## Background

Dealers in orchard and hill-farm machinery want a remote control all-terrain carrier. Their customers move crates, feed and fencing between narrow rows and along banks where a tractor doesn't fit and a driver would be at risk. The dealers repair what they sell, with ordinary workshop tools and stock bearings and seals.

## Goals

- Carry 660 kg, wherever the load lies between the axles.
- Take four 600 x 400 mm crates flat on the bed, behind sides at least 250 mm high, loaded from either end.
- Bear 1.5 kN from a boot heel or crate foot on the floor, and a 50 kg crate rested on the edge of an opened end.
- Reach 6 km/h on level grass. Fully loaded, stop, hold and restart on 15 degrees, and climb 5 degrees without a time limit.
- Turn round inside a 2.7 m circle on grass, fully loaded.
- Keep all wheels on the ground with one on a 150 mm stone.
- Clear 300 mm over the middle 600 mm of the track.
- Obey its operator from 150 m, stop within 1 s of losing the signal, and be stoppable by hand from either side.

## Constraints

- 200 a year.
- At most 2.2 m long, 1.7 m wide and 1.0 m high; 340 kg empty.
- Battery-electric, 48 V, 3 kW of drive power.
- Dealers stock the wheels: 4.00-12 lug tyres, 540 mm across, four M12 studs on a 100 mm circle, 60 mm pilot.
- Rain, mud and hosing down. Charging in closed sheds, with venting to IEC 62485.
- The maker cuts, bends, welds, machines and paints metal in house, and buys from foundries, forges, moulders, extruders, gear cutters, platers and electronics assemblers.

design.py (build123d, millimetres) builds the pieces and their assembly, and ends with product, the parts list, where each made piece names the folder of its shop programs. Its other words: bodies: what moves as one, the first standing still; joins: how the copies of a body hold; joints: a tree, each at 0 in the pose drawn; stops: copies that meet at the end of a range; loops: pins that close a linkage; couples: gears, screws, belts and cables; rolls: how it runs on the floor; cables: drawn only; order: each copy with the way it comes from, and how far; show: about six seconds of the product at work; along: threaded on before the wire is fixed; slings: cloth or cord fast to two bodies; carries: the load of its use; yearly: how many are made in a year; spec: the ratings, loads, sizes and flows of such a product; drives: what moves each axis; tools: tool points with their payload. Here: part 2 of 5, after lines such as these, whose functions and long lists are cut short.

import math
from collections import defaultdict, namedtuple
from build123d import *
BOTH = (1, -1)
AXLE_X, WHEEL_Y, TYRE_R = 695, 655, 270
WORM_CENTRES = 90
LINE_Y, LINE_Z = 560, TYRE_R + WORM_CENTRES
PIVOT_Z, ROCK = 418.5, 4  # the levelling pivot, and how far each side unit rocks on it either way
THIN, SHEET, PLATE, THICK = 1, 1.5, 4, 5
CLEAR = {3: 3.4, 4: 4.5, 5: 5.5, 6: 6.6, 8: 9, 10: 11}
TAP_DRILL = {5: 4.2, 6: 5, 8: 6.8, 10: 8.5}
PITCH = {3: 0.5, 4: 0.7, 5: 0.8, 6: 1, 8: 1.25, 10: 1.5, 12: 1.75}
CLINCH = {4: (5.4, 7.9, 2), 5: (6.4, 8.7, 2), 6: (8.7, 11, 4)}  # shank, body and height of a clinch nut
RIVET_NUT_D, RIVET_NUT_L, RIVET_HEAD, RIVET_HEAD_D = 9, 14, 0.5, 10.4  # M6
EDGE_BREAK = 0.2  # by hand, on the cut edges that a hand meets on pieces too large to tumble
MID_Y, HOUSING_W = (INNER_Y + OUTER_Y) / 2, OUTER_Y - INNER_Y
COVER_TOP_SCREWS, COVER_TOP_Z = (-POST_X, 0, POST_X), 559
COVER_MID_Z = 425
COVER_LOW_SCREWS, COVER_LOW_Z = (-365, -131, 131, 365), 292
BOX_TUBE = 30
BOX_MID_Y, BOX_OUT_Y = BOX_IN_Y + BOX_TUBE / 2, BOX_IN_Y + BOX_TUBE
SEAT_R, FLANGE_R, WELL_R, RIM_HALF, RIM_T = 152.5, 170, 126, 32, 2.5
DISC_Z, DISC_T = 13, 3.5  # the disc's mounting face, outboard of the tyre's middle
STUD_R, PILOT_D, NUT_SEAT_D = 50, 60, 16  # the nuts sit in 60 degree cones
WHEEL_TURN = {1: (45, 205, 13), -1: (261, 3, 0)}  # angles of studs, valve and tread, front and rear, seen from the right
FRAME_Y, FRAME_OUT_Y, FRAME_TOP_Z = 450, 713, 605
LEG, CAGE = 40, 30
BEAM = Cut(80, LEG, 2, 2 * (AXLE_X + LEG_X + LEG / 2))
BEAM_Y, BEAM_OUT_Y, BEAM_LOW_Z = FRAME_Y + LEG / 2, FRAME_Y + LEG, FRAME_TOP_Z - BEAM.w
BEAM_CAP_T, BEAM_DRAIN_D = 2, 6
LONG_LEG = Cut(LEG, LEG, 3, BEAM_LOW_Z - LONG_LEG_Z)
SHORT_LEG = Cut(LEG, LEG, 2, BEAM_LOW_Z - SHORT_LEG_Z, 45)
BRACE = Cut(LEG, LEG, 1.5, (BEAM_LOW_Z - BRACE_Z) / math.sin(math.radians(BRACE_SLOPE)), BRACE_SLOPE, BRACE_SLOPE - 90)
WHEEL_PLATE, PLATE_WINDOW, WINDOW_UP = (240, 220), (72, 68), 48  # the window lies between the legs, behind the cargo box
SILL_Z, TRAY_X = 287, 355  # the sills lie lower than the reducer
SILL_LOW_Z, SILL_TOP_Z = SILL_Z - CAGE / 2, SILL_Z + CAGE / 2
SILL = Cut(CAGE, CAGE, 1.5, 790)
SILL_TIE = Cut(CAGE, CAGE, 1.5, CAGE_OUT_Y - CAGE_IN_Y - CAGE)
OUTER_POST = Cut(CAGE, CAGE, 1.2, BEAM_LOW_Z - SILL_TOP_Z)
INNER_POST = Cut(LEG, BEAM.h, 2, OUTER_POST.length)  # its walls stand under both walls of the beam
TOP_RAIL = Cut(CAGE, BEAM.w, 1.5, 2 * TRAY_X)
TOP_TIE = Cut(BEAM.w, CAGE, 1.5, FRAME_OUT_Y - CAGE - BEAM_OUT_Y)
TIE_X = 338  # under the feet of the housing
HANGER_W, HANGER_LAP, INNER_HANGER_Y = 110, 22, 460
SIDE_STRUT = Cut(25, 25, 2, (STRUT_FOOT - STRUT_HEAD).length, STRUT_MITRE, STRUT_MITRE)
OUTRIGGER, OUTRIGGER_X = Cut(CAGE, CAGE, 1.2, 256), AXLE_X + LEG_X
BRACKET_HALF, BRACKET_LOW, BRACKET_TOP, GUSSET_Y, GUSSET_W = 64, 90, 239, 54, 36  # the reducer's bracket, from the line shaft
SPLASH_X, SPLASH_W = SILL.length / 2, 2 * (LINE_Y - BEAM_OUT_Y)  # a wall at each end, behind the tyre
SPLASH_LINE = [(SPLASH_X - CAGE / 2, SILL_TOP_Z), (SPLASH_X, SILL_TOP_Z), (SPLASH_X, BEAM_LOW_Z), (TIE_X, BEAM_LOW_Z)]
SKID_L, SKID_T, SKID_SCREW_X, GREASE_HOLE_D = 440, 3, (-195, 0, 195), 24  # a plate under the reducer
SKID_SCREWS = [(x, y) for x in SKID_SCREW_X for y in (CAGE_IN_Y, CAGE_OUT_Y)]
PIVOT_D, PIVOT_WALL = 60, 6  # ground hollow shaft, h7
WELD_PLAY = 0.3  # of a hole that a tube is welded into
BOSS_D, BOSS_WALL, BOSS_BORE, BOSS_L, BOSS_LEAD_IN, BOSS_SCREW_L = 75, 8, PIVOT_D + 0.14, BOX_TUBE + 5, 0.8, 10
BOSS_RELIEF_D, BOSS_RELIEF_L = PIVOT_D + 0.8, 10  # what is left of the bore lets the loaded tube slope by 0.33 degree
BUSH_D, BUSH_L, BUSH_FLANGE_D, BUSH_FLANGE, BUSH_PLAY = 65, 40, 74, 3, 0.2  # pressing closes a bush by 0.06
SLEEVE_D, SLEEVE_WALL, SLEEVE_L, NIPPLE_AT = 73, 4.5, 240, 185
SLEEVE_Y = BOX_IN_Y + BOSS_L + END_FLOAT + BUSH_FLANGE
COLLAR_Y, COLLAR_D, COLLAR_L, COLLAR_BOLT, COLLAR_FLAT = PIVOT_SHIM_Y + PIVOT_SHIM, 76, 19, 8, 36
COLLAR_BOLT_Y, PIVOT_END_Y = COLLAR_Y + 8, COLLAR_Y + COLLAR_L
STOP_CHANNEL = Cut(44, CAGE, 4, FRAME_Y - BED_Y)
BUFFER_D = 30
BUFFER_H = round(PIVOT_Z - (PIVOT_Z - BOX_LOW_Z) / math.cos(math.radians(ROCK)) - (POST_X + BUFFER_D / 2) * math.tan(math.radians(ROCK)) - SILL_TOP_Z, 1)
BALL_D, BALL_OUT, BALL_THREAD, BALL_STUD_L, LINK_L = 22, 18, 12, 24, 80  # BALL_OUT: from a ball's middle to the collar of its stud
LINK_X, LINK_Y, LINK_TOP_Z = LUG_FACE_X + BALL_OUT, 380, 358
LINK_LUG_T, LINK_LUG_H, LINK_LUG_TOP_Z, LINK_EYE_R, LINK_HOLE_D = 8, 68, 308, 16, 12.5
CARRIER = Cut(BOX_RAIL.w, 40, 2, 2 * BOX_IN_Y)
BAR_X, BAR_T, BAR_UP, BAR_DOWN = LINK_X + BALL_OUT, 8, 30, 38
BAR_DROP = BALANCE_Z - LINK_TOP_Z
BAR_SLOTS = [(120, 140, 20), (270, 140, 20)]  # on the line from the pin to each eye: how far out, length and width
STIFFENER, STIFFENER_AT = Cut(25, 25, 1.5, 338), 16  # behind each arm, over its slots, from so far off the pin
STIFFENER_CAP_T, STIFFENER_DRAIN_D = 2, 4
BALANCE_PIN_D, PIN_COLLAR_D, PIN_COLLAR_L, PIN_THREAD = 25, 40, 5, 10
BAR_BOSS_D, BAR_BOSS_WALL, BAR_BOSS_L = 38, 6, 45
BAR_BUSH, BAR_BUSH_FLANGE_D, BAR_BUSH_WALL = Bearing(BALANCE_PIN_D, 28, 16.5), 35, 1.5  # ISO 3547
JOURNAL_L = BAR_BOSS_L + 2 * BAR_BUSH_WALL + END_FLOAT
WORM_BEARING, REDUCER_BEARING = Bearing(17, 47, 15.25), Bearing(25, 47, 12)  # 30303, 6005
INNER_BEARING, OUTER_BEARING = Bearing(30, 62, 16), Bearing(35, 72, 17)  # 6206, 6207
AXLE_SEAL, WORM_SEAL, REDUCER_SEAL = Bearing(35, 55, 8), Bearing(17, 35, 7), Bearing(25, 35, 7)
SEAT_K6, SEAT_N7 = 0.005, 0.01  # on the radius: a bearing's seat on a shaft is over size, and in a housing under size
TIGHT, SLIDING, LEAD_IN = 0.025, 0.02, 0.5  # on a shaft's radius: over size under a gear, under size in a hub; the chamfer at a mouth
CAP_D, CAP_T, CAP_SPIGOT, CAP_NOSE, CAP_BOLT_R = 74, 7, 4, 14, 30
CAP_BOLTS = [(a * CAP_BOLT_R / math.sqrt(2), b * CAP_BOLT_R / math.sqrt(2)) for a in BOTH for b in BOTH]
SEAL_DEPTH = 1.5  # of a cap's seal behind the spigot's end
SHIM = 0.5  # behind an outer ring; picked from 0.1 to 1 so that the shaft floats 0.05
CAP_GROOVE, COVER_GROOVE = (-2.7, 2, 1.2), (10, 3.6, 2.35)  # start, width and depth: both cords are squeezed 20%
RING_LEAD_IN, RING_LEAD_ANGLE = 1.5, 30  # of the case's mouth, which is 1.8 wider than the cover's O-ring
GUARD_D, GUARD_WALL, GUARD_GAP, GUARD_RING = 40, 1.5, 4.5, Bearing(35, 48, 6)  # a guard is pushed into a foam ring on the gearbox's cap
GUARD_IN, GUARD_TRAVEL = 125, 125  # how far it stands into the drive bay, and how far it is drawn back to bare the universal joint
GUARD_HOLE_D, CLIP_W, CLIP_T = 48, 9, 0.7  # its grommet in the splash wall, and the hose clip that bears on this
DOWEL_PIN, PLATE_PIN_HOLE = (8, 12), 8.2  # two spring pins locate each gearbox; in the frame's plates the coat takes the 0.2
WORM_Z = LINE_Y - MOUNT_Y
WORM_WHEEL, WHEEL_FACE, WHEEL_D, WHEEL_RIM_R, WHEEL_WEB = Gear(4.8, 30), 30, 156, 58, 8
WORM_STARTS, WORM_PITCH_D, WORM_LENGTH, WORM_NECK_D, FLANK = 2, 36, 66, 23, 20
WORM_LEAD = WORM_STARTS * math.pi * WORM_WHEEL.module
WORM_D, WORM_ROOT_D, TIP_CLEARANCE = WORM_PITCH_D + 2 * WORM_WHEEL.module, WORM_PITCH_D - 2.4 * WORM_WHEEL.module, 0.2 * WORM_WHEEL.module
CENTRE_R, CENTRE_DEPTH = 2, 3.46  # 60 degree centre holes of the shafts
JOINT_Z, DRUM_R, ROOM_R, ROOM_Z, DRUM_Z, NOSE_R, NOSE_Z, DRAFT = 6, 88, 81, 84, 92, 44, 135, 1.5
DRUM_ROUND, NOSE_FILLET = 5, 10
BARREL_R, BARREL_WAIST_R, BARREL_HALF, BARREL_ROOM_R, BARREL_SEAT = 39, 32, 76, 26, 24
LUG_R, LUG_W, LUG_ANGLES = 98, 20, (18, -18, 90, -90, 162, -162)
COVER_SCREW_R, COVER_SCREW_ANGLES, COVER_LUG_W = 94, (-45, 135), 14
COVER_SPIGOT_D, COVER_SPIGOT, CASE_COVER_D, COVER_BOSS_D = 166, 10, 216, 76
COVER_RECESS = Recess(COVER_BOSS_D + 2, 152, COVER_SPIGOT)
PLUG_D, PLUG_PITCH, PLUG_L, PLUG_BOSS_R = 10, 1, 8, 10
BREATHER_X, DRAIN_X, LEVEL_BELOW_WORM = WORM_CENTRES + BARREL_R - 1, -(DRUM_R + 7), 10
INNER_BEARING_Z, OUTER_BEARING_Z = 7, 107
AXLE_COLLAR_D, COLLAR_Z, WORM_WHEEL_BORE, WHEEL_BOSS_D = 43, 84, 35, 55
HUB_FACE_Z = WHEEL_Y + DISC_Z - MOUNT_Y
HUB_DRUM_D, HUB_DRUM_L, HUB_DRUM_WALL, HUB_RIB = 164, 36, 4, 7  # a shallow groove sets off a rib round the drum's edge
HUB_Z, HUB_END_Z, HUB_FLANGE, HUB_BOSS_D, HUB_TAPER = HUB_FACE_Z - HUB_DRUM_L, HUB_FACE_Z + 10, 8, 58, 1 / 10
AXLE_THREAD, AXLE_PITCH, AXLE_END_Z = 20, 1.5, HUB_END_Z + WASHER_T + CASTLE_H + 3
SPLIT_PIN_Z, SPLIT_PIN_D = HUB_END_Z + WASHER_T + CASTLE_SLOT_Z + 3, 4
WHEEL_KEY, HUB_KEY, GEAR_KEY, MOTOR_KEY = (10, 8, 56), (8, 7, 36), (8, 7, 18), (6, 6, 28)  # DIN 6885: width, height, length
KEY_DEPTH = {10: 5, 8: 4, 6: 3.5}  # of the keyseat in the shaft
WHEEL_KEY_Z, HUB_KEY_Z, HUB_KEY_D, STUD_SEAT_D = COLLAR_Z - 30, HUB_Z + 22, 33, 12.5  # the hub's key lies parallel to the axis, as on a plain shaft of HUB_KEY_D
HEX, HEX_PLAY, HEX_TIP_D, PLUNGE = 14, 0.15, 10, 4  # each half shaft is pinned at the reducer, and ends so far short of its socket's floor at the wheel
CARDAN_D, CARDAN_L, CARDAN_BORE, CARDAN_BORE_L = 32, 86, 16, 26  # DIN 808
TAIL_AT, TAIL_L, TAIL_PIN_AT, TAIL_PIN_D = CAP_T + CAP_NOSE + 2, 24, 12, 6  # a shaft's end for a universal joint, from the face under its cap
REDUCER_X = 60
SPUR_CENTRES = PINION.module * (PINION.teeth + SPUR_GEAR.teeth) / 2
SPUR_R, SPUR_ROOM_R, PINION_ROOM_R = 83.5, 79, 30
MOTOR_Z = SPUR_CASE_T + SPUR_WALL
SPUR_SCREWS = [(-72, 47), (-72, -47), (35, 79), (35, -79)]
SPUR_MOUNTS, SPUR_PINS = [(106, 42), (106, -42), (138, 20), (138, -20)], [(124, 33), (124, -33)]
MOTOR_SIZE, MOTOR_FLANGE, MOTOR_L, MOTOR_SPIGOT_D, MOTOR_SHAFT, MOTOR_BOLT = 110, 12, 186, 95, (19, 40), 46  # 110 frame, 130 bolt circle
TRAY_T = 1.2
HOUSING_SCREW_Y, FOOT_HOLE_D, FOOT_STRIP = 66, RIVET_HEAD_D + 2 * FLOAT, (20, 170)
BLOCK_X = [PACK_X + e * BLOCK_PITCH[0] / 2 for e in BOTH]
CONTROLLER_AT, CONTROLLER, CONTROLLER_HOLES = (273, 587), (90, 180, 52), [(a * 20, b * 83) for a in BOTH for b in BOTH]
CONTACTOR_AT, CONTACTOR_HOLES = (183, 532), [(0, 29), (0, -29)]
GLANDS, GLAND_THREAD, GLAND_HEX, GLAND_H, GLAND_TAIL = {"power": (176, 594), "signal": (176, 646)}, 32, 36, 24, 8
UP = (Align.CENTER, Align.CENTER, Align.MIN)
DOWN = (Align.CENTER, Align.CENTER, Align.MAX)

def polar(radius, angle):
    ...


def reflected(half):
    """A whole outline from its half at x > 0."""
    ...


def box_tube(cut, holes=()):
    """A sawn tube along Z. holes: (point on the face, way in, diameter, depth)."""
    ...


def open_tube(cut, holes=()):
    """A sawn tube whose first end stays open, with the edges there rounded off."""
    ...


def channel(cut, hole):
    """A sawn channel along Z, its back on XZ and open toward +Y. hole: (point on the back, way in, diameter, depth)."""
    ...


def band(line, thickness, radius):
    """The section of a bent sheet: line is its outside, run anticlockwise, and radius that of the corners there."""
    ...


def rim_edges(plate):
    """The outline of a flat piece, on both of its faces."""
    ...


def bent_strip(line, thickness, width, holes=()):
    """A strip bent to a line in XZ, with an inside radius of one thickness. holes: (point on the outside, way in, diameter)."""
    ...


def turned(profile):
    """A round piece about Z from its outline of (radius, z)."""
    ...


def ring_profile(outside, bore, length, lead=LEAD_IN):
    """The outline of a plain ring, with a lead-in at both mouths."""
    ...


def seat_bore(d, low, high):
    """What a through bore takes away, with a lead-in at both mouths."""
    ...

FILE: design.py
def make_wheel_disc():
    """A pressed disc with a raised ring and four flat-topped ribs that rise into it between the studs."""
    top = DISC_Z + DISC_T
    section = Plane.XZ * band([(WELL_R, -6), (WELL_R, top + 2), (104, top + 15), (88, top + 11), (76, top), (PILOT_D / 2 + 0.2, top)], DISC_T, 12)
    with BuildPart() as rib:
        for plane, nose, root, inner, outer in ((Plane.XY.offset(top - 1), 36, 92, 8.5, 19), (Plane((0, 0, top - 1), z_dir=(-1, 0, 7.5), x_dir=(7.5, 0, 1)), 44, 96, 3.5, 9)):
            with BuildSketch(plane) as plan:
                Polygon((nose, -inner), (root, -outer), (root, outer), (nose, inner), align=None)
                fillet(plan.vertices().sort_by(Axis.X)[:2], inner)
        loft()
        fillet(rib.faces().sort_by(Axis.Z)[-1].edges().filter_by(lambda edge: edge.center().X < 90), 2.5)
    with BuildPart() as disc:
        revolve(section, axis=Axis.Z)
        with PolarLocations(0, 4, start_angle=45):
            add(rib.part)
        with PolarLocations(STUD_R, 4):
            with Locations((0, 0, top)):
                CounterSinkHole(6.5, NUT_SEAT_D / 2, counter_sink_angle=60)
    return disc.part


def make_valve():
    return turned([(0, -3), (4.5, -3), (4.5, 14), (3.4, 26), (4.6, 26), (4.6, 39), (3.6, 41), (0, 41)])


# ---------------------------------------------------------------- side frame and levelling pivot

def rivet_holes(face_x, places_along):
    return [((face_x, y, z), (-1, 0, 0), RIVET_NUT_D, 4) for y, z in places_along]


INNER_SILL_HOLES = [((0, -CAGE / 2, SILL.length / 2 + x), (0, 1, 0), RIVET_NUT_D, 4) for x in SKID_SCREW_X]
OUTER_SILL_HOLES = INNER_SILL_HOLES + rivet_holes(CAGE / 2, [(COVER_LOW_Z - SILL_Z, SILL.length / 2 + x) for x in COVER_LOW_SCREWS])
OUTER_POST_HOLES = rivet_holes(CAGE / 2, [(0, COVER_MID_Z - SILL_TOP_Z)])
TOP_RAIL_HOLES = rivet_holes(CAGE / 2, [(COVER_TOP_Z - BEAM_LOW_Z - BEAM.w / 2, TRAY_X + x) for x in COVER_TOP_SCREWS])
TOP_TIE_HOLES = rivet_holes(BEAM.w / 2, [(0, MID_Y + s * HOUSING_SCREW_Y - BEAM_OUT_Y) for s in BOTH])
OUTRIGGER_HOLES = [  # for the screws, and under them for their heads
    ((s * CAGE / 2, 0, MID_Y + y - FRAME_Y), (-s, 0, 0), d, 4) for y in (HOUSING_SCREW_Y, -HOUSING_SCREW_Y) for s, d in ((1, 8), (-1, 15))
]
STOP_HOLE = ((0, 0, FRAME_Y - BOX_MID_Y), (0, 1, 0), CLEAR[8], STOP_CHANNEL.wall)
COLLAR_HOLE_D = COLLAR_BOLT + 0.2


def make_beam():
    """The side frame's backbone, over both wheels"""
    return box_tube(BEAM)


def make_beam_cap():
    """Welded all round on an end of the beam, it keeps the section square as the wheel twists it; its hole vents and drains the beam"""
    with BuildPart() as cap:
        with BuildSketch():
            RectangleRounded(BEAM.w - BEAM.wall, BEAM.h - BEAM.wall, 1.5 * BEAM.wall)
            with Locations((BEAM.wall + BEAM_DRAIN_D - BEAM.w / 2, 0)):
                Circle(BEAM_DRAIN_D / 2, mode=Mode.SUBTRACT)
        extrude(amount=BEAM_CAP_T)
    return cap.part


def make_long_leg():
    return open_tube(LONG_LEG)


def make_short_leg():
    return open_tube(SHORT_LEG)


def make_brace():
    return box_tube(BRACE)


def make_outer_sill():
    return box_tube(SILL, OUTER_SILL_HOLES)


def make_inner_sill():
    return box_tube(SILL, INNER_SILL_HOLES)


def make_sill_tie():
    return box_tube(SILL_TIE)


def make_outer_post():
    return box_tube(OUTER_POST, OUTER_POST_HOLES)


def make_inner_post():
    return box_tube(INNER_POST)


def make_top_rail():
    return box_tube(TOP_RAIL, TOP_RAIL_HOLES)


def make_top_tie():
    return box_tube(TOP_TIE, TOP_TIE_HOLES)


def make_middle_tie():
    """Carries the reducer's bracket"""
    return box_tube(TOP_TIE)


def make_side_strut():
    """Braces a wheel's leg against the side force of skid steering, which would twist the beam"""
    return box_tube(SIDE_STRUT)


def make_outrigger():
    """Lies on the beam's end and carries a wall tie"""
    return box_tube(OUTRIGGER, OUTRIGGER_HOLES)


def make_sill_plug():
    """Closes the end of a sill; its ribs grip the bore."""
    bore = CAGE - 2 * SILL.wall
    with BuildPart() as plug:
        with BuildSketch():
            RectangleRounded(CAGE, CAGE, 2 * SILL.wall)
        extrude(amount=3, taper=15)
        with BuildSketch():
            RectangleRounded(bore + 0.06, bore + 0.06, SILL.wall)
            RectangleRounded(bore - 4, bore - 4, 1, mode=Mode.SUBTRACT)
        extrude(amount=-12)
    return plug.part


def make_stop_bracket():
    """A short channel under the box rail, for a buffer"""
    return channel(STOP_CHANNEL, STOP_HOLE)


SPLASH_HOLES = [((SPLASH_X, 0, LINE_Z), (-1, 0, 0), GUARD_HOLE_D)]


def make_splash_wall():
    """Stands between a tyre and the motor and brake, and carries a shaft guard"""
    return bent_strip(SPLASH_LINE, THIN, SPLASH_W, SPLASH_HOLES)


def make_skid_plate():
    """Screwed under both sills, so that they take a blow and not the reducer; a grease gun reaches the pivot's nipple through it"""
    with BuildPart() as plate:
        with BuildSketch():
            with Locations((0, (FRAME_Y + FRAME_OUT_Y) / 2)):
                RectangleRounded(SKID_L, FRAME_OUT_Y - FRAME_Y - 4, 6)
            with Locations(*SKID_SCREWS):
                Circle(CLEAR[8] / 2, mode=Mode.SUBTRACT)
            with Locations((0, SLEEVE_Y + NIPPLE_AT)):
                Circle(GREASE_HOLE_D / 2, mode=Mode.SUBTRACT)
        extrude(amount=SKID_T)
        chamfer(rim_edges(plate), EDGE_BREAK)
    return plate.part


def make_wheel_plate():
    with BuildPart() as plate:
        with BuildSketch():
            RectangleRounded(*WHEEL_PLATE, 3)
            with Locations((0, WINDOW_UP)):
                RectangleRounded(*PLATE_WINDOW, 20, mode=Mode.SUBTRACT)
            with Locations(*(polar(LUG_R, angle + 90) for angle in LUG_ANGLES)):
                Circle(CLEAR[10] / 2, mode=Mode.SUBTRACT)
            with Locations(*((y, x) for x, y in PINS_AT)):
                Circle(PLATE_PIN_HOLE / 2, mode=Mode.SUBTRACT)
        extrude(amount=THICK)
    return plate.part


def hanger(low, high):
    """A plate from sill to beam that carries one end of the pivot sleeve"""
    with BuildPart() as plate:
        with BuildSketch() as outline:
            Polygon(*reflected([(HANGER_W / 2 - 15, low), (HANGER_W / 2, PIVOT_Z), (HANGER_W / 2, high)]), align=None)
            fillet(outline.vertices(), 2)
            with Locations((0, PIVOT_Z)):
                Circle((SLEEVE_D + WELD_PLAY) / 2, mode=Mode.SUBTRACT)
            with Locations((0, (PIVOT_Z + SLEEVE_D / 2 + BEAM_LOW_Z) / 2), (0, (PIVOT_Z - SLEEVE_D / 2 + SILL_TOP_Z) / 2)):
                Circle(22, mode=Mode.SUBTRACT)
        extrude(amount=PLATE)
    return plate.part


def make_inner_hanger():
    return hanger(SILL_TOP_Z, BEAM_LOW_Z)


def make_outer_hanger():
    return hanger(SILL_TOP_Z - HANGER_LAP, BEAM_LOW_Z + HANGER_LAP)


def make_reducer_bracket():
    """Welded on the middle tie, drawn upward from its own lower edge"""
    with BuildPart() as bracket:
        with BuildSketch():
            RectangleRounded(2 * BRACKET_HALF, BRACKET_TOP - BRACKET_LOW, 4, align=(Align.CENTER, Align.MIN))
            for centres, d in ((SPUR_MOUNTS, CLEAR[8]), (SPUR_PINS, PLATE_PIN_HOLE)):
                with Locations(*((y, x - BRACKET_LOW) for x, y in centres)):
                    Circle(d / 2, mode=Mode.SUBTRACT)
            with Locations((0, (BEAM_LOW_Z + BEAM.w / 2 - LINE_Z) - BRACKET_LOW - 3)):
                SlotOverall(90, 50, mode=Mode.SUBTRACT)
        extrude(amount=PLATE)
    return bracket.part


def make_bracket_gusset():
    """A rib up the back of the reducer's bracket, deepest at the middle tie's lower edge"""
    height, knee = BRACKET_TOP - BRACKET_LOW - 8, BEAM_LOW_Z - LINE_Z - BRACKET_LOW
    with BuildPart() as gusset:
        with BuildSketch() as outline:
            Polygon((0, 0), (height, 0), (height, 10), (knee, GUSSET_W), (0, 12), align=None)
            fillet(outline.vertices().filter_by(lambda v: v.Y > 1), 4)
        extrude(amount=PLATE)
    return gusset.part


HOUSING_SCREWS = [(e * TIE_X, MID_Y + s * HOUSING_SCREW_Y) for e in BOTH for s in BOTH]
TRAY_NUTS = {
    6: [(x, MID_Y) for x in BLOCK_X],
    5: [*((CONTROLLER_AT[0] + x, CONTROLLER_AT[1] + y) for x, y in CONTROLLER_HOLES), *((CONTACTOR_AT[0] + x, CONTACTOR_AT[1] + y) for x, y in CONTACTOR_HOLES)],
}


def make_tray():
    """The floor of the battery compartment, and the controller's heat sink"""
    with BuildPart() as tray:
        with BuildSketch():
            with Locations((0, (FRAME_Y + FRAME_OUT_Y) / 2)):
                RectangleRounded(2 * TRAY_X, FRAME_OUT_Y - FRAME_Y - 2, 2)
            for size, centres in TRAY_NUTS.items():
                with Locations(*centres):
                    Circle(CLINCH[size][0] / 2, mode=Mode.SUBTRACT)
            with Locations(*HOUSING_SCREWS):
                Circle(RIVET_NUT_D / 2 + WELD_PLAY, mode=Mode.SUBTRACT)
            with Locations(*GLANDS.values()):
                Circle(GLAND_THREAD / 2 + 0.2, mode=Mode.SUBTRACT)
        extrude(amount=TRAY_T)
    return tray.part


def make_pivot_tube():
    """Lies across the box in its two bosses, unwelded, and can be drawn out; both side units hang on its ends"""
    with BuildPart() as tube:
        with BuildSketch():
            Circle(PIVOT_D / 2)
            Circle(PIVOT_D / 2 - PIVOT_WALL, mode=Mode.SUBTRACT)
        extrude(amount=PIVOT_END_Y, both=True)
        with Locations(*((0, 0, s * COLLAR_BOLT_Y) for s in BOTH)):
            Cylinder(COLLAR_HOLE_D / 2, PIVOT_D, rotation=(0, 90, 0), mode=Mode.SUBTRACT)
    return tube.part


def make_pivot_boss():
    """Welded through a pivot post and then bored in line with the other one; a set screw from below keeps the tube from turning"""
    with BuildPart() as boss:
        add(turned(ring_profile(BOSS_D, BOSS_BORE, BOSS_L, BOSS_LEAD_IN)))
        Cylinder(BOSS_RELIEF_D / 2, BOSS_RELIEF_L, align=UP, mode=Mode.SUBTRACT)
        with Locations(Plane((0, 0, BOX_TUBE / 2), z_dir=(1, 0, 0))):
            Cylinder(4, BOSS_D, align=UP, mode=Mode.SUBTRACT)
    return boss.part


def make_pivot_sleeve():
    """Bored in line after welding; the room between its bushes is filled with grease from a nipple"""
    with BuildPart() as sleeve:
        add(turned(ring_profile(SLEEVE_D, BUSH_D, SLEEVE_L)))
        with Locations(Plane((0, 0, NIPPLE_AT), z_dir=(1, 0, 0))):
            Cylinder(3, SLEEVE_D, align=UP, mode=Mode.SUBTRACT)
    return sleeve.part


BUSH_R, BUSH_BORE_R = BUSH_D / 2 + 0.04, (PIVOT_D + BUSH_PLAY) / 2  # 0.08 tight in the sleeve
BUSH_PROFILE = [(BUSH_BORE_R + 0.8, -BUSH_FLANGE), (BUSH_FLANGE_D / 2, -BUSH_FLANGE), (BUSH_FLANGE_D / 2, 0), (BUSH_R, 0), (BUSH_R, BUSH_L - 1.5), (BUSH_R - 0.5, BUSH_L),
                (BUSH_BORE_R + 0.8, BUSH_L), (BUSH_BORE_R, BUSH_L - 0.8), (BUSH_BORE_R, 0.8 - BUSH_FLANGE)]
COLLAR_PROFILE = ring_profile(COLLAR_D, PIVOT_D + BUSH_PLAY, COLLAR_L, 0.8)


def make_pivot_bush():
    return turned(BUSH_PROFILE)


def make_pivot_collar():
    """Keeps a side unit on the tube; its cross bolt and nut bear on two flats"""
    with BuildPart() as collar:
        add(turned(COLLAR_PROFILE))
        Box(2 * COLLAR_FLAT, COLLAR_D, COLLAR_L, align=UP, mode=Mode.INTERSECT)
        with Locations((0, 0, COLLAR_BOLT_Y - COLLAR_Y)):
            Cylinder(COLLAR_HOLE_D / 2, COLLAR_D, rotation=(0, 90, 0), mode=Mode.SUBTRACT)
    return collar.part


def make_buffer():
    return turned([(0, -20), (4, -20), (4, 0), (BUFFER_D / 2, 0), (BUFFER_D / 2, BUFFER_H), (0, BUFFER_H)])


# ---------------------------------------------------------------- balance bar

CARRIER_HOLE = ((0, -CARRIER.h / 2, CARRIER.length / 2), (0, 1, 0), BALANCE_PIN_D, CARRIER.h)
STIFFENER_NOTCH = ((0, -STIFFENER.h / 2, -STIFFENER_AT), (0, 1, 0), BAR_BOSS_D + WELD_PLAY, STIFFENER.h)
JOURNAL_END, BALANCE_R, PIN_THREAD_L = PIN_COLLAR_L + JOURNAL_L, BALANCE_PIN_D / 2 - SLIDING, 24
PIN_SHANK_R = (BALANCE_PIN_D - WELD_PLAY) / 2
BALANCE_PIN_PROFILE = [(0, -CARRIER.h), (PIN_SHANK_R - 1, -CARRIER.h), (PIN_SHANK_R, 1 - CARRIER.h), (PIN_SHANK_R, 0), (PIN_COLLAR_D / 2, 0), (PIN_COLLAR_D / 2, PIN_COLLAR_L),
                       (BALANCE_R, PIN_COLLAR_L), (BALANCE_R, JOURNAL_END - 1), (BALANCE_R - 1, JOURNAL_END), (0, JOURNAL_END)]


def make_balance_carrier():
    """A deep cross member of the box that carries the balance pin."""
    return box_tube(CARRIER, [CARRIER_HOLE])


def make_balance_pin():
    """Welded through the carrier, at its collar and at its far end."""
    thread = tapped(PIN_THREAD, PIN_THREAD_L)
    with BuildPart() as pin:
        add(turned(BALANCE_PIN_PROFILE))
        with Locations(Plane((0, 0, JOURNAL_END), z_dir=(0, 0, -1))):
            add(thread, mode=Mode.SUBTRACT)
    return pin.part


def make_balance_bar():
    """Its arms droop, so that they stay under the floor as they swing."""
    with BuildPart() as bar:
        with BuildSketch() as outline:
            Polygon(*reflected([(BAR_BOSS_D / 2, -BAR_DOWN), (LINK_Y + LINK_EYE_R, -BAR_DROP - LINK_EYE_R - 1), (LINK_Y + LINK_EYE_R, LINK_EYE_R - BAR_DROP - 2), (BAR_BOSS_D / 2, BAR_UP)]), align=None)
            fillet(outline.vertices(), LINK_EYE_R - 4)
            Circle((BAR_BOSS_D + WELD_PLAY) / 2, mode=Mode.SUBTRACT)
            with Locations(*((s * LINK_Y, -BAR_DROP) for s in BOTH)):
                Circle(LINK_HOLE_D / 2, mode=Mode.SUBTRACT)
            for s in BOTH:
                arm = Vector(s * LINK_Y, -BAR_DROP).normalized()
                for along, length, width in BAR_SLOTS:
                    SlotCenterPoint(arm * along, arm * (along + (length - width) / 2), width, mode=Mode.SUBTRACT)
        extrude(amount=BAR_T)
        chamfer(bar.faces().filter_by(Plane.XY).edges(), EDGE_BREAK)
    return bar.part


def make_bar_stiffener():
    """Notched to the boss, and welded to it and along both sides to the bar: it keeps the arm from bending and twisting aside as its link pushes"""
    return box_tube(STIFFENER, [STIFFENER_NOTCH])


def make_stiffener_cap():
    """Welded all round on a stiffener's outer end, it keeps the section square; its hole vents and drains the tube"""
    with BuildPart() as cap:
        with BuildSketch():
            RectangleRounded(STIFFENER.w, STIFFENER.h, 2 * STIFFENER.wall)
            with Locations((STIFFENER.w / 2 - STIFFENER.wall - STIFFENER_DRAIN_D, 0)):
                Circle(STIFFENER_DRAIN_D / 2, mode=Mode.SUBTRACT)
        extrude(amount=STIFFENER_CAP_T)
    return cap.part


def make_balance_boss():
    """Welded through the bar and to both stiffeners, and then bored for its two bushes."""
    return turned(ring_profile(BAR_BOSS_D, BAR_BUSH.outside, BAR_BOSS_L))


def make_balance_bush():
    r, big, flange, end = BAR_BUSH.bore / 2 + 0.02, BAR_BUSH.outside / 2 + 0.02, BAR_BUSH_FLANGE_D / 2, BAR_BUSH.width - BAR_BUSH_WALL
    return turned([(r + 0.8, -BAR_BUSH_WALL), (flange, -BAR_BUSH_WALL), (flange, 0), (big, 0), (big, end - 0.8), (big - 0.4, end), (r, end), (r, 0.8 - BAR_BUSH_WALL)])


def make_link_lug():
    """Welded on a rear leg; X runs outboard from its eye. When the buffers are squeezed a fifth, its top edge meets the carrier."""
    reach, top = BEAM_OUT_Y - LINK_Y - 6, LINK_LUG_TOP_Z - LINK_TOP_Z + LINK_L
    with BuildPart() as lug:
        with BuildSketch() as outline:
            Polygon((-LINK_EYE_R, -LINK_EYE_R), (reach - LEG, top - LINK_LUG_H), (reach, top - LINK_LUG_H), (reach, top), (-LINK_EYE_R, top), align=None)
            fillet(outline.vertices(), 6)
            Circle(LINK_HOLE_D / 2, mode=Mode.SUBTRACT)
        extrude(amount=LINK_LUG_T)
    return lug.part

def make_link_body():
    """A rod with a socket at each end: the lower one opens toward -X, the upper one toward +X. Their rubber boots are not drawn"""
    r = BALL_D / 2
    with BuildPart() as link:
        Cylinder(6, LINK_L, align=UP)
        sockets = [Plane((0, 0, 0), z_dir=(-1, 0, 0)), Plane((0, 0, LINK_L), z_dir=(1, 0, 0))]
        with Locations(*sockets):
            add(turned([(0, -r - 2), (r, -r - 2), (r + 4, 2 - r), (r + 4, 3), (r + 2, 5), (0, 5)]))
            Sphere(r + 0.05, mode=Mode.SUBTRACT)
            with Locations((0, 0, 5)):
                Cylinder(r - 1, r, align=UP, mode=Mode.SUBTRACT)
    return link.part


def make_ball_stud():
    end = BALL_OUT + BALL_STUD_L
    with BuildPart() as stud:
        Sphere(BALL_D / 2)
        add(turned([(0, 0), (6, 0), (6, 10), (7, BALL_OUT - 4), (12, BALL_OUT - 4), (12, BALL_OUT), (BALL_THREAD / 2, BALL_OUT), *step_down(BALL_THREAD / 2, end, 0.8), (0, end)]))
    return stud.part


# ---------------------------------------------------------------- gears and keys

def pitch_radius(gear):
    return gear.module * gear.teeth / 2


def tip_radius(gear):
    return pitch_radius(gear) + gear.module


BACKLASH = 0.1


def toothed(gear, low, face):
    """A solid involute spur gear about Z with a 20 degree pressure angle; a gap lies on +X."""
    pressure, pitch, step = math.radians(FLANK), pitch_radius(gear), 360 / gear.teeth
    base, root, tip = pitch * math.cos(pressure), pitch - 1.25 * gear.module, tip_radius(gear)

    def half_tooth(radius):
        angle = math.acos(min(base / radius, 1))
        return step / 4 + math.degrees(math.tan(pressure) - pressure - math.tan(angle) + angle - BACKLASH / pitch / 2)

    blend = 0.45 * gear.module  # the root's radius
    radii = [root + blend + (tip - root - blend) * k / 6 for k in range(7)]
    foot = [(root + blend * (1 - math.sin(a)), half_tooth(root + blend) + math.degrees(blend * (1 - math.cos(a)) / root)) for a in (0, math.pi / 4, math.pi / 2)]
    rising, falling = ([polar(r, step / 2 + s * half_tooth(r)) for r in radii] for s in (-1, 1))
    with BuildLine() as tooth:
        Spline(*rising)
        ThreePointArc(rising[-1], polar(tip, step / 2), falling[-1])
        Spline(*falling)
        for s in BOTH:
            ThreePointArc(*(polar(r, step / 2 + s * half) for r, half in foot))
        Line(polar(root, step / 2 + foot[-1][1]), polar(root, 1.5 * step - foot[-1][1]))
    outline = Wire([edge.rotate(Axis.Z, k * step) for k in range(gear.teeth) for edge in tooth.edges()])
    return extrude(Plane.XY.offset(low) * Face(outline), face, dir=(0, 0, 1))


def keyway_reach(bore, key):
    """How far from the axis a hub's keyway ends."""
    return bore / 2 + key[1] - KEY_DEPTH[key[0]] + 0.3


def keyway(bore, key, low, high):
    with BuildPart() as slot:
        with Locations((0, 0, low)):
            Box(keyway_reach(bore, key), key[0], high - low, align=(Align.MIN, Align.CENTER, Align.MIN))
    return slot.part


def key_on(shaft_d, key, middle):
    """A round-ended key as it lies on the +X side of a shaft along Z; it is its own keyseat too."""
    width, height, length = key
    with BuildPart() as bar:
        with BuildSketch(Plane((shaft_d / 2 - KEY_DEPTH[width], 0, middle), x_dir=(0, 0, 1), z_dir=(1, 0, 0))):
            SlotOverall(length, width)
        extrude(amount=height)
    return bar.part


def make_wheel_key():
    return key_on(WORM_WHEEL_BORE, WHEEL_KEY, WHEEL_KEY_Z)


def make_hub_key():
    return key_on(HUB_KEY_D, HUB_KEY, HUB_KEY_Z)


def make_motor_key():
    return key_on(MOTOR_SHAFT[0], MOTOR_KEY, 18 - MOTOR_SHAFT[1])


def drilled(d, depth):
    """A blind hole with the drill's point, from the origin along +Z."""
    return turned([(0, 0), (d / 2, 0), (d / 2, depth), (0, depth + 0.3 * d)])


def tapped(size, depth):
    """A blind thread from the origin along +Z, in a hole drilled three pitches deeper."""
    core, floor = TAP_DRILL[size] / 2, depth + 3 * PITCH[size]
    return turned([(0, 0), (size / 2, 0), (size / 2, depth), (core, depth), (core, floor), (0, floor + 0.6 * core)])


def female(size, start, end, pitch=None):
    return {"male": False, "d": size, "pitch": pitch or PITCH[size], "from": start, "to": end}


def male(size, start, end, pitch=None):
    return {**female(size, start, end, pitch), "male": True}


# ---------------------------------------------------------------- wheel gearbox

# Each holds 1.1 l of polyglycol oil, up to the level plug in its blind cap, so that the worm and the lowest rollers of its bearings run in it.
LUG_THREAD, M6_THREAD, CAP_THREAD = 22, 16, 10.5
LUGS_AT, PINS_AT = [polar(LUG_R, angle) for angle in LUG_ANGLES], [(s * LUG_R, 0) for s in BOTH]
COVER_SCREWS_AT = [polar(COVER_SCREW_R, angle) for angle in COVER_SCREW_ANGLES]
WORM_SEAT_D, REDUCER_SEAT_D, INNER_SEAT_D, OUTER_SEAT_D = (
    bearing.outside - 2 * SEAT_N7 for bearing in (WORM_BEARING, REDUCER_BEARING, INNER_BEARING, OUTER_BEARING)
)
SEAT_END_Z = OUTER_BEARING_Z + OUTER_BEARING.width
CASE_BORE = [(COVER_SPIGOT_D / 2 + RING_LEAD_IN, JOINT_Z), (COVER_SPIGOT_D / 2, JOINT_Z + RING_LEAD_IN / math.tan(math.radians(RING_LEAD_ANGLE))),
             (COVER_SPIGOT_D / 2, JOINT_Z + COVER_SPIGOT + 1), (ROOM_R - 3, JOINT_Z + COVER_SPIGOT + 1)]
NOSE_BORE = [(OUTER_SEAT_D / 2 + 1, ROOM_Z - 3), (OUTER_SEAT_D / 2 + 1, OUTER_BEARING_Z - 2), (OUTER_SEAT_D / 2, OUTER_BEARING_Z - 1), (OUTER_SEAT_D / 2, SEAT_END_Z),
             (31, SEAT_END_Z), (31, SEAT_END_Z + 1), (AXLE_SEAL.outside / 2, SEAT_END_Z + 1), (AXLE_SEAL.outside / 2, NOSE_Z - LEAD_IN), (AXLE_SEAL.outside / 2 + LEAD_IN, NOSE_Z)]
CORED_WORM_D, CORED_NOSE_D, CORED_SEAL_D = 42, 66, 48
BARREL_PLANE = Plane((WORM_CENTRES, 0, WORM_Z), x_dir=(1, 0, 0), z_dir=(0, 1, 0))
PORTS = {  # breather and drain: the mouth, with Z pointing out, and the wall under it
    "breather": (Plane((BREATHER_X, 0, WORM_Z), z_dir=(1, 0, 0)), BREATHER_X - WORM_CENTRES - BARREL_ROOM_R),
    "drain": (Plane((DRAIN_X, 0, WORM_Z), x_dir=(0, 1, 1), z_dir=(-1, 0, 0)), -DRAIN_X - ROOM_R),
}


def case_outside(stock=0):
    """The casting from outside, parted through the worm's axis; stock stands on the joint face and the nose."""
    lean, seat = math.tan(math.radians(DRAFT)), BARREL_HALF - BARREL_SEAT
    with BuildPart() as case:
        with BuildSketch(Plane.XY.offset(WORM_Z)) as plan:
            Circle(DRUM_R + 1)
            for reach, width, angles in ((LUG_R, LUG_W, LUG_ANGLES), (COVER_SCREW_R, COVER_LUG_W, COVER_SCREW_ANGLES)):
                for angle in angles:
                    with Locations(polar(reach / 2, angle)):
                        SlotCenterToCenter(reach, width + 3, rotation=angle)
            fillet(plan.vertices().filter_by(lambda v: math.hypot(v.X, v.Y) < DRUM_R + 2), 4)
        extrude(amount=JOINT_Z - stock - WORM_Z, taper=DRAFT)
        with BuildSketch(Plane.XZ) as side:
            Polygon((0, WORM_Z - 5), (DRUM_R - 1, WORM_Z - 5), (DRUM_R, WORM_Z), (DRUM_R - (DRUM_Z - WORM_Z) * lean, DRUM_Z), (NOSE_R, DRUM_Z),
                    (NOSE_R - (NOSE_Z + stock - DRUM_Z) * lean, NOSE_Z + stock), (0, NOSE_Z + stock), align=None)
            root, rim = side.vertices().filter_by(lambda v: abs(v.Y - DRUM_Z) < 0.1).sort_by(Axis.X)
            fillet(root, NOSE_FILLET)
            fillet(rim, DRUM_ROUND)
        revolve(axis=Axis.Z)
        for mouth, wall in PORTS.values():
            add(mouth * turned([(0, 2 - wall), (PLUG_BOSS_R + 1, 2 - wall), (PLUG_BOSS_R, -0.3), (0, 0.3)]))
        half = [(0, BARREL_HALF), (BARREL_R - 0.6, BARREL_HALF), (BARREL_R, seat), (BARREL_WAIST_R, seat - 9)]
        add(BARREL_PLANE * turned([*half, *((r, -z) for r, z in reversed(half))]))
    return case.part


def case_room(prints=0):
    """The cored room round wheel and worm; stock stays in the bores, and the prints stand out of all four mouths."""
    seat, bore, nose = BARREL_HALF - BARREL_SEAT, CORED_WORM_D / 2, CORED_NOSE_D / 2
    half = [(0, BARREL_HALF + 2 + prints), (bore, BARREL_HALF + 2 + prints), (bore, seat + 2), (BARREL_ROOM_R, seat - 3)]
    with BuildPart() as room:
        with BuildSketch(Plane.XZ) as side:
            Polygon((0, -prints), (ROOM_R, -prints), (ROOM_R, ROOM_Z), (nose, ROOM_Z), (nose, SEAT_END_Z - 3), (CORED_SEAL_D / 2, SEAT_END_Z - 3),
                    (CORED_SEAL_D / 2, NOSE_Z + 1 + prints), (0, NOSE_Z + 1 + prints), align=None)
            fillet(side.vertices().filter_by(lambda v: abs(v.Y - ROOM_Z) < 0.1 and v.X > nose), 3)
        revolve(axis=Axis.Z)
        add(BARREL_PLANE * turned([*half, *((r, -z) for r, z in reversed(half))]))
    return room.part


def make_gearbox_case():
    """A sand casting with the axle's nose, the worm's barrel, six lugs for the wheel plate, a breather on top and a drain below."""
    outside, room, lug_hole, cap_hole = case_outside(), case_room(), tapped(10, LUG_THREAD), tapped(6, M6_THREAD)
    bores = [turned([(0, bore[0][1]), *bore, (0, bore[-1][1])]) for bore in (CASE_BORE, NOSE_BORE)] + [BARREL_PLANE * seat_bore(WORM_SEAT_D, -BARREL_HALF, BARREL_HALF)]
    with BuildPart() as case:
        add(outside)
        add([room, *bores], mode=Mode.SUBTRACT)
        with Locations(*((x, y, JOINT_Z) for x, y in LUGS_AT)):
            add(lug_hole, mode=Mode.SUBTRACT)
        with Locations(*((x, y, JOINT_Z) for x, y in COVER_SCREWS_AT)):
            add(cap_hole, mode=Mode.SUBTRACT)
        with Locations(*(Plane((WORM_CENTRES + x, s * BARREL_HALF, WORM_Z + z), z_dir=(0, -s, 0)) for s in BOTH for x, z in CAP_BOLTS)):
            add(cap_hole, mode=Mode.SUBTRACT)
        for mouth, wall in PORTS.values():
            with Locations(mouth.offset(1)):
                Cylinder(PLUG_D / 2, wall + 3, align=DOWN, mode=Mode.SUBTRACT)
    return case.part


INNER_END_Z = INNER_BEARING_Z + INNER_BEARING.width
COVER_R = COVER_SPIGOT_D / 2 - 0.08
CASE_COVER_PROFILE = [(0, 0), (CASE_COVER_D / 2, 0), (CASE_COVER_D / 2, JOINT_Z), (COVER_R, JOINT_Z),
                      (COVER_R, JOINT_Z + COVER_SPIGOT - 0.5), (COVER_R - 0.5, JOINT_Z + COVER_SPIGOT),
                      (COVER_BOSS_D / 2, JOINT_Z + COVER_SPIGOT), (COVER_BOSS_D / 2, INNER_END_Z), (INNER_SEAT_D / 2 + 0.8, INNER_END_Z), (INNER_SEAT_D / 2, INNER_END_Z - 0.8),
                      (INNER_SEAT_D / 2, INNER_BEARING_Z - SHIM), (26.5, INNER_BEARING_Z - SHIM), (26.5, INNER_BEARING_Z - 2), (0, INNER_BEARING_Z - 2)]
SUNK_M6_D = 13.5


def ring_groove(radius, groove):
    """What a groove (start, width, depth) takes out of a round face."""
    start, width, depth = groove
    return turned([(radius - depth, start), (radius + 1, start), (radius + 1, start + width), (radius - depth, start + width)])


def recessed(recess, top):
    """What a recess takes out of a face that points toward +Z."""
    return turned([(recess.boss / 2, top - recess.depth), (recess.outside / 2, top - recess.depth), (recess.outside / 2, top), (recess.boss / 2, top)])


def make_gearbox_cover():
    """Closes the case against the wheel plate and carries the axle's inner bearing."""
    groove, dish = ring_groove(COVER_R, COVER_GROOVE), recessed(COVER_RECESS, JOINT_Z + COVER_SPIGOT)
    with BuildPart() as cover:
        add(turned(CASE_COVER_PROFILE))
        add([groove, dish], mode=Mode.SUBTRACT)
        with Locations(*LUGS_AT):
            Hole(CLEAR[10] / 2)
        with Locations(*PINS_AT):
            Hole(DOWEL_PIN[0] / 2)
        with Locations(*(Plane((x, y, 0), z_dir=(0, 0, -1)) for x, y in COVER_SCREWS_AT)):
            CounterSinkHole(CLEAR[6] / 2, SUNK_M6_D / 2, counter_sink_angle=90)
    return cover.part


def step_up(radius, z, lead=LEAD_IN):
    """The chamfered start of a seat, on a shaft's outline that runs toward +Z."""
    return [(radius - lead, z), (radius, z + lead)]


def step_down(radius, z, lead=LEAD_IN):
    return [(radius, z - lead), (radius - lead, z)]


RELIEF_R, RELIEF_Z, RELIEF_W = AXLE_THREAD / 2 - 1.1, HUB_END_Z - 2, 3
INNER_R, OUTER_R, WHEEL_SEAT_R = INNER_BEARING.bore / 2 + SEAT_K6, OUTER_BEARING.bore / 2 + SEAT_K6, WORM_WHEEL_BORE / 2 + TIGHT


def on_taper(z):
    """A point of the 1:10 cone onto which the castle nut draws the hub; at 220 N m on the nut its grip alone carries 700 N m."""
    return OUTER_R - (z - HUB_Z) * HUB_TAPER / 2, z


AXLE_PROFILE = [(0, INNER_BEARING_Z + CENTRE_DEPTH), (CENTRE_R, INNER_BEARING_Z), *step_up(INNER_R, INNER_BEARING_Z, 1), (INNER_R, INNER_END_Z + 0.5),
                *step_up(WHEEL_SEAT_R, INNER_END_Z + 0.5, 1), (WHEEL_SEAT_R, COLLAR_Z),
                *step_up(AXLE_COLLAR_D / 2, COLLAR_Z), *step_down(AXLE_COLLAR_D / 2, OUTER_BEARING_Z),
                (OUTER_R, OUTER_BEARING_Z), on_taper(HUB_Z), *step_down(on_taper(RELIEF_Z - LEAD_IN)[0], RELIEF_Z),
                (RELIEF_R, RELIEF_Z), (RELIEF_R, RELIEF_Z + RELIEF_W), (AXLE_THREAD / 2, RELIEF_Z + RELIEF_W),
                *step_down(AXLE_THREAD / 2, AXLE_END_Z, 1.2), (CENTRE_R, AXLE_END_Z), (0, AXLE_END_Z - CENTRE_DEPTH)]


def make_axle():
    keys = [make_wheel_key(), make_hub_key()]
    with BuildPart() as axle:
        add(turned(AXLE_PROFILE))
        add(keys, mode=Mode.SUBTRACT)
        with Locations((0, 0, SPLIT_PIN_Z)):
            Cylinder(SPLIT_PIN_D / 2, 2 * AXLE_THREAD, rotation=(0, 90, 0), mode=Mode.SUBTRACT)
    return axle.part


def lightening_holes(holes):
    count, radius = holes[:2]
    return [polar(radius, (k + 0.5) * 360 / count) for k in range(count)]


def half_thread(radius):
    """Half the axial width of a worm's thread at a radius; its flanks are straight."""
    return WORM_LEAD / WORM_STARTS / 4 - (radius - WORM_PITCH_D / 2) * math.tan(math.radians(FLANK))


HOB_R = WORM_D / 2 + TIP_CLEARANCE


def wheel_gap(off):
    """What the hob sweeps out of the worm wheel between two teeth, in the plane that lies so far off the worm's axis."""
    pitch, root, top = pitch_radius(WORM_WHEEL), WORM_CENTRES - math.sqrt(HOB_R ** 2 - off ** 2), WHEEL_D / 2 + 0.6

    def flank(radius, side):
        """The farthest that any point of the hob's flank gets round the wheel on this radius."""
        angles = []
        for k in range(121):
            turn = math.acos(root / radius) * (k / 60 - 1)
            below = WORM_CENTRES - radius * math.cos(turn)
            along = WORM_LEAD * math.atan2(off, below) / math.tau + side * (half_thread(math.hypot(below, off)) + BACKLASH)
            angles.append(side * (turn - (radius * math.sin(turn) - along) / pitch))
        return polar(radius, side * math.degrees(max(angles)))

    radii = [root + (top - root) * (k / 7) ** 1.5 for k in range(8)]
    with BuildSketch(Plane.XY.offset(WORM_Z + off)) as gap:
        with BuildLine():
            rising, falling = ([flank(radius, side) for radius in radii] for side in BOTH)
            Spline(*rising)
            Line(rising[-1], falling[-1])
            Spline(*reversed(falling))
            Line(falling[0], rising[0])
        make_face()
    return gap.sketch


def make_worm_wheel():
    """A throated bronze rim, cast on an iron hub and hobbed to match its worm; the hub's press fit and key reach from the inner bearing to the axle's collar."""
    half, boss, web, edge = WHEEL_FACE / 2, WHEEL_BOSS_D / 2, WHEEL_WEB / 2, WORM_CENTRES - WHEEL_D / 2
    gaps = [wheel_gap((half + 0.5) * k / 4) for k in range(-4, 5)]
    side = [(boss, web), (WHEEL_RIM_R - 2, web), (WHEEL_RIM_R, half), (WORM_CENTRES - half, half), (WHEEL_D / 2, edge)]
    seat, slot = seat_bore(WORM_WHEEL_BORE, INNER_END_Z, COLLAR_Z), keyway(WORM_WHEEL_BORE, WHEEL_KEY, INNER_END_Z, COLLAR_Z)
    with BuildPart() as gap:
        loft(gaps)
    with BuildPart() as wheel:
        with BuildSketch(Plane.XZ):
            Polygon((0, INNER_END_Z), (boss - 7, INNER_END_Z), (boss, INNER_END_Z + 3), *((r, WORM_Z - z) for r, z in side),
                    *((r, WORM_Z + z) for r, z in reversed(side)), *step_down(boss, COLLAR_Z, 1), (0, COLLAR_Z), align=None)
            with Locations((WORM_CENTRES, WORM_Z)):
                Circle(WORM_ROOT_D / 2 + TIP_CLEARANCE, mode=Mode.SUBTRACT)
        revolve(axis=Axis.Z)
        add([seat, slot], mode=Mode.SUBTRACT)
        with PolarLocations(0, WORM_WHEEL.teeth):
            add(gap.part, mode=Mode.SUBTRACT)
    return wheel.part


WORM_SHOULDER = BARREL_HALF - CAP_SPIGOT - SHIM - WORM_BEARING.width
WORM_END, JOURNAL_R, TAIL_R = WORM_SHOULDER + WORM_BEARING.width, WORM_BEARING.bore / 2 + SEAT_K6, CARDAN_BORE / 2 - SLIDING
WORM_TAIL_Z = BARREL_HALF + TAIL_AT


def make_worm():
    """Two right-hand starts, case hardened and ground; at the middle a thread stands on each side of X."""
    root, tip, neck, end, per_mm = WORM_ROOT_D / 2, WORM_D / 2, WORM_NECK_D / 2, WORM_TAIL_Z + TAIL_L, 360 / WORM_LEAD
    radii = [root + (tip - root) * k / 8 for k in range(9)]
    with BuildSketch(Plane.XY.offset(-WORM_LENGTH / 2)) as section:
        with BuildLine():
            for start in range(WORM_STARTS):
                middle = start * 360 / WORM_STARTS - WORM_LENGTH / 2 * per_mm
                rising, falling = ([polar(r, middle + s * half_thread(r) * per_mm) for r in radii] for s in (-1, 1))
                Spline(*rising)
                ThreePointArc(rising[-1], polar(tip, middle), falling[-1])
                Spline(*falling)
                ThreePointArc(falling[0], polar(root, middle + 180 / WORM_STARTS), polar(root, middle + 360 / WORM_STARTS - half_thread(root) * per_mm))
        make_face()
    threads = Solid.extrude_linear_with_rotation(section.sketch.face(), (0, 0, -WORM_LENGTH / 2), (0, 0, WORM_LENGTH), WORM_LENGTH * per_mm)
    shoulder = [(root - 0.5, WORM_LENGTH / 2 + 8), (neck, WORM_LENGTH / 2 + 10), (neck, WORM_SHOULDER), (JOURNAL_R, WORM_SHOULDER)]
    with BuildPart() as worm:
        add(turned([(0, CENTRE_DEPTH - WORM_END), (CENTRE_R, -WORM_END), *step_up(JOURNAL_R, -WORM_END, 1), *((r, -z) for r, z in reversed(shoulder)), *shoulder,
                    (JOURNAL_R, WORM_TAIL_Z - 3), (TAIL_R, WORM_TAIL_Z - 1), *step_down(TAIL_R, end, 1), (CENTRE_R, end), (0, end - CENTRE_DEPTH)]))
        with Locations((0, 0, WORM_TAIL_Z + TAIL_PIN_AT)):
            Cylinder(TAIL_PIN_D / 2, WORM_D, rotation=(0, 90, 0), mode=Mode.SUBTRACT)
        add(threads)
    return worm.part


CAP_R, CAP_RELIEF_R, CAP_NOSE_R = WORM_BEARING.outside / 2 - 0.025, 20, GUARD_D / 2 - GUARD_WALL - 0.2
CAP_INSIDE = [(CAP_RELIEF_R, SEAL_DEPTH - CAP_SPIGOT), (CAP_RELIEF_R, -CAP_SPIGOT), *step_up(CAP_R, -CAP_SPIGOT), (CAP_R, 0), (CAP_D / 2, 0), (CAP_D / 2, CAP_T)]
SEAL_SEAT_Z = SEAL_DEPTH - CAP_SPIGOT + WORM_SEAL.width
BLIND_CAP_PROFILE = [(0, SEAL_DEPTH - CAP_SPIGOT), *CAP_INSIDE, (0, CAP_T)]
SEAL_CAP_PROFILE = [(14, SEAL_SEAT_Z), (WORM_SEAL.outside / 2, SEAL_SEAT_Z),
                    *reversed(step_up(WORM_SEAL.outside / 2, SEAL_DEPTH - CAP_SPIGOT, 0.5)[1:]), (WORM_SEAL.outside / 2 + 0.5, SEAL_DEPTH - CAP_SPIGOT),
                    *CAP_INSIDE, (CAP_NOSE_R, CAP_T), *step_down(CAP_NOSE_R, CAP_T + CAP_NOSE, 1), (14, CAP_T + CAP_NOSE)]


def bearing_cap(profile):
    groove = ring_groove(CAP_R, CAP_GROOVE)
    with BuildPart() as cap:
        add(turned(profile))
        add(groove, mode=Mode.SUBTRACT)
        with Locations(*CAP_BOLTS):
            Hole(CLEAR[6] / 2)
    return cap.part


def make_blind_cap():
    """Holds a bearing's outer ring and the oil level plug."""
    with BuildPart() as cap:
        add(bearing_cap(BLIND_CAP_PROFILE))
        with Locations((-LEVEL_BELOW_WORM, 0)):
            Hole(PLUG_D / 2)
    return cap.part


def make_seal_cap():
    """Holds a bearing's outer ring and a lip seal; at a wheel its nose carries the guard tube."""
    return bearing_cap(SEAL_CAP_PROFILE)


HUB_WEB_Z = HUB_FACE_Z - HUB_FLANGE
HUB_PROFILE = [on_taper(HUB_Z + LEAD_IN), (on_taper(HUB_Z + LEAD_IN)[0] + LEAD_IN, HUB_Z), (HUB_BOSS_D / 2, HUB_Z), (HUB_BOSS_D / 2 + 1, HUB_WEB_Z - 3), (HUB_BOSS_D / 2 + 4, HUB_WEB_Z),
               (HUB_DRUM_D / 2 - HUB_DRUM_WALL - 4, HUB_WEB_Z), (HUB_DRUM_D / 2 - HUB_DRUM_WALL - 1, HUB_WEB_Z - 3), (HUB_DRUM_D / 2 - HUB_DRUM_WALL, HUB_Z),
               (HUB_DRUM_D / 2, HUB_Z), *step_down(HUB_DRUM_D / 2, HUB_FACE_Z, 3), (PILOT_D / 2, HUB_FACE_Z), *step_down(PILOT_D / 2, HUB_END_Z, 1),
               (on_taper(HUB_END_Z - LEAD_IN)[0] + LEAD_IN, HUB_END_Z), on_taper(HUB_END_Z - LEAD_IN)]
HUB_GROOVE = (HUB_Z + HUB_RIB, 4, 1)
STUD_ANGLE = WHEEL_TURN[1][0]  # of the studs from the key


def make_hub():
    """A drum that shrouds the axle's seal, with a keyed taper bore, the wheel's pilot and holes for four pressed-in studs."""
    slot, groove = keyway(HUB_KEY_D, HUB_KEY, HUB_Z, HUB_END_Z), ring_groove(HUB_DRUM_D / 2, HUB_GROOVE)
    with BuildPart() as hub:
        add(turned(HUB_PROFILE))
        add([slot, groove], mode=Mode.SUBTRACT)
        with PolarLocations(STUD_R, 4, start_angle=STUD_ANGLE):
            Hole(STUD_SEAT_D / 2)
    return hub.part


# ---------------------------------------------------------------- line shaft and central reducer

def hexagon_bar(across, low, high):
    with BuildPart() as bar:
        with BuildSketch(Plane.XY.offset(low)):
            RegularPolygon(across / 2, 6, major_radius=False)
        extrude(amount=high - low)
    return bar.part


REDUCER_FACE_X = {1: REDUCER_X + MOTOR_Z, -1: REDUCER_X}
SPAN = {e: AXLE_X - BARREL_HALF - e * REDUCER_FACE_X[e] for e in BOTH}  # from the reducer's face to each worm's barrel
HALF_SHAFT_AT, GUARD_AT = TAIL_AT + CARDAN_L - CARDAN_BORE_L, CAP_T + GUARD_GAP
HALF_SHAFT_HOLE = ((0, -HEX / 2, CARDAN_BORE_L - TAIL_PIN_AT), (0, 1, 0), TAIL_PIN_D, HEX)


def half_shaft(span):
    """Bright hexagon bar between two universal joints, so that the gearboxes need not be in line; a cone leads each end in, and the far one slides in a greased socket."""
    (mouth, inward, d, depth), length, lead = HALF_SHAFT_HOLE, span - 2 * HALF_SHAFT_AT - PLUNGE, HEX - HEX_TIP_D / 2
    with BuildPart() as shaft:
        add(hexagon_bar(HEX, 0, length))
        add(turned([(0, 0), *step_up(HEX, 0, lead), *step_down(HEX, length, lead), (0, length)]), mode=Mode.INTERSECT)
        with Locations(Plane(mouth, z_dir=inward)):
            Cylinder(d / 2, depth, align=UP, mode=Mode.SUBTRACT)
    return shaft.part


def make_front_shaft():
    return half_shaft(SPAN[1])


def make_rear_shaft():
    return half_shaft(SPAN[-1])


def make_universal_joint():
    """A round bore at one end and a hexagon at the other, each with a hole for a cross pin; both yokes and their cross are drawn as one"""
    r, bore, middle = CARDAN_D / 2, CARDAN_BORE / 2, CARDAN_L / 2
    socket = hexagon_bar(HEX + HEX_PLAY, CARDAN_L - CARDAN_BORE_L, CARDAN_L)
    with BuildPart() as cardan:
        add(turned([(0, CARDAN_BORE_L), (bore, CARDAN_BORE_L), (bore, LEAD_IN), (bore + LEAD_IN, 0), *step_up(r, 0), *step_down(r, CARDAN_L),
                    (HEX / 2 + 2.5, CARDAN_L), (HEX / 2, CARDAN_L - 2.5), (0, CARDAN_L - 2.5)]))
        add(socket, mode=Mode.SUBTRACT)
        with Locations((0, 0, middle)):
            with GridLocations(r + 12, r + 12, 2, 2):
                Box(r, r, 26, mode=Mode.SUBTRACT)
        with Locations(*((s * r, 0, middle + 11) for s in BOTH), *((0, s * r, middle - 11) for s in BOTH)):
            Box(r, r, 4, mode=Mode.SUBTRACT)
        with Locations((0, 0, TAIL_PIN_AT)):
            Cylinder(TAIL_PIN_D / 2, CARDAN_D, rotation=(0, 90, 0), mode=Mode.SUBTRACT)
        with Locations((0, 0, CARDAN_L - TAIL_PIN_AT)):
            Cylinder(TAIL_PIN_D / 2, CARDAN_D, rotation=(90, 0, 0), mode=Mode.SUBTRACT)
    return cardan.part


def make_guard_ring():
    """Drawn as it is before the cap's nose stretches it and the guard's end sinks into it."""
    bore, outside, width = GUARD_RING
    return turned([(bore / 2, 0), (outside / 2, 0), (outside / 2, width), (bore / 2, width)])


def make_shaft_guard():
    """Covers a half shaft from the drive bay to its gearbox. With its clip undone it slides back into the bay, so that the shaft can be seen and led into its joint."""
    return washer(GUARD_D - 2 * GUARD_WALL, GUARD_D, AXLE_X - BARREL_HALF - GUARD_AT - SPLASH_X + GUARD_IN)


def make_guard_clip():
    """DIN 3017-2: a band that opens on +X, where a screw draws its two lugs together; band and screw are drawn as one"""
    r, gap, lug, screw = GUARD_D / 2, 5, 2, cap_screw(3, 14)
    with BuildPart() as clip:
        with BuildSketch():
            Circle(r + CLIP_T)
            with Locations((r + 3, 0)):
                Rectangle(12, gap + 2 * lug)
                Rectangle(12, gap, mode=Mode.SUBTRACT)
            Circle(r, mode=Mode.SUBTRACT)
        extrude(amount=CLIP_W)
        with Locations(Plane((r + 5, gap / 2 + lug, CLIP_W / 2), z_dir=(0, 1, 0))):
            add(screw)
    return clip.part


# The reducer is half filled with fluid gear grease, NLGI 00. Anaerobic sealant closes its joint, the motor's flange and the two through threads; the film is not drawn
def reducer_outline(grow=0):
    """The outline of case and cover, or the line that runs so far outside it."""
    with BuildSketch() as outline:
        Circle(SPUR_R + grow)
        with Locations((SPUR_CENTRES, 0)):
            RectangleRounded(MOTOR_SIZE + 2 * grow, MOTOR_SIZE + 4 + 2 * grow, 9 + grow)
        with Locations(*SPUR_SCREWS):
            Circle(8.5 + grow)
        if not grow:
            fillet(outline.vertices().filter_by(lambda v: abs(math.hypot(v.X, v.Y) - SPUR_R) < 0.01), 9)
    return outline.sketch


def reducer_room():
    with BuildSketch() as room:
        Circle(SPUR_ROOM_R)
        with Locations((SPUR_CENTRES, 0)):
            Circle(PINION_ROOM_R)
        fillet(room.vertices().filter_by(lambda v: abs(v.Y) > 1), 4)
    return room.sketch


M8_THREAD, DOWEL_DEPTH = 14, 9
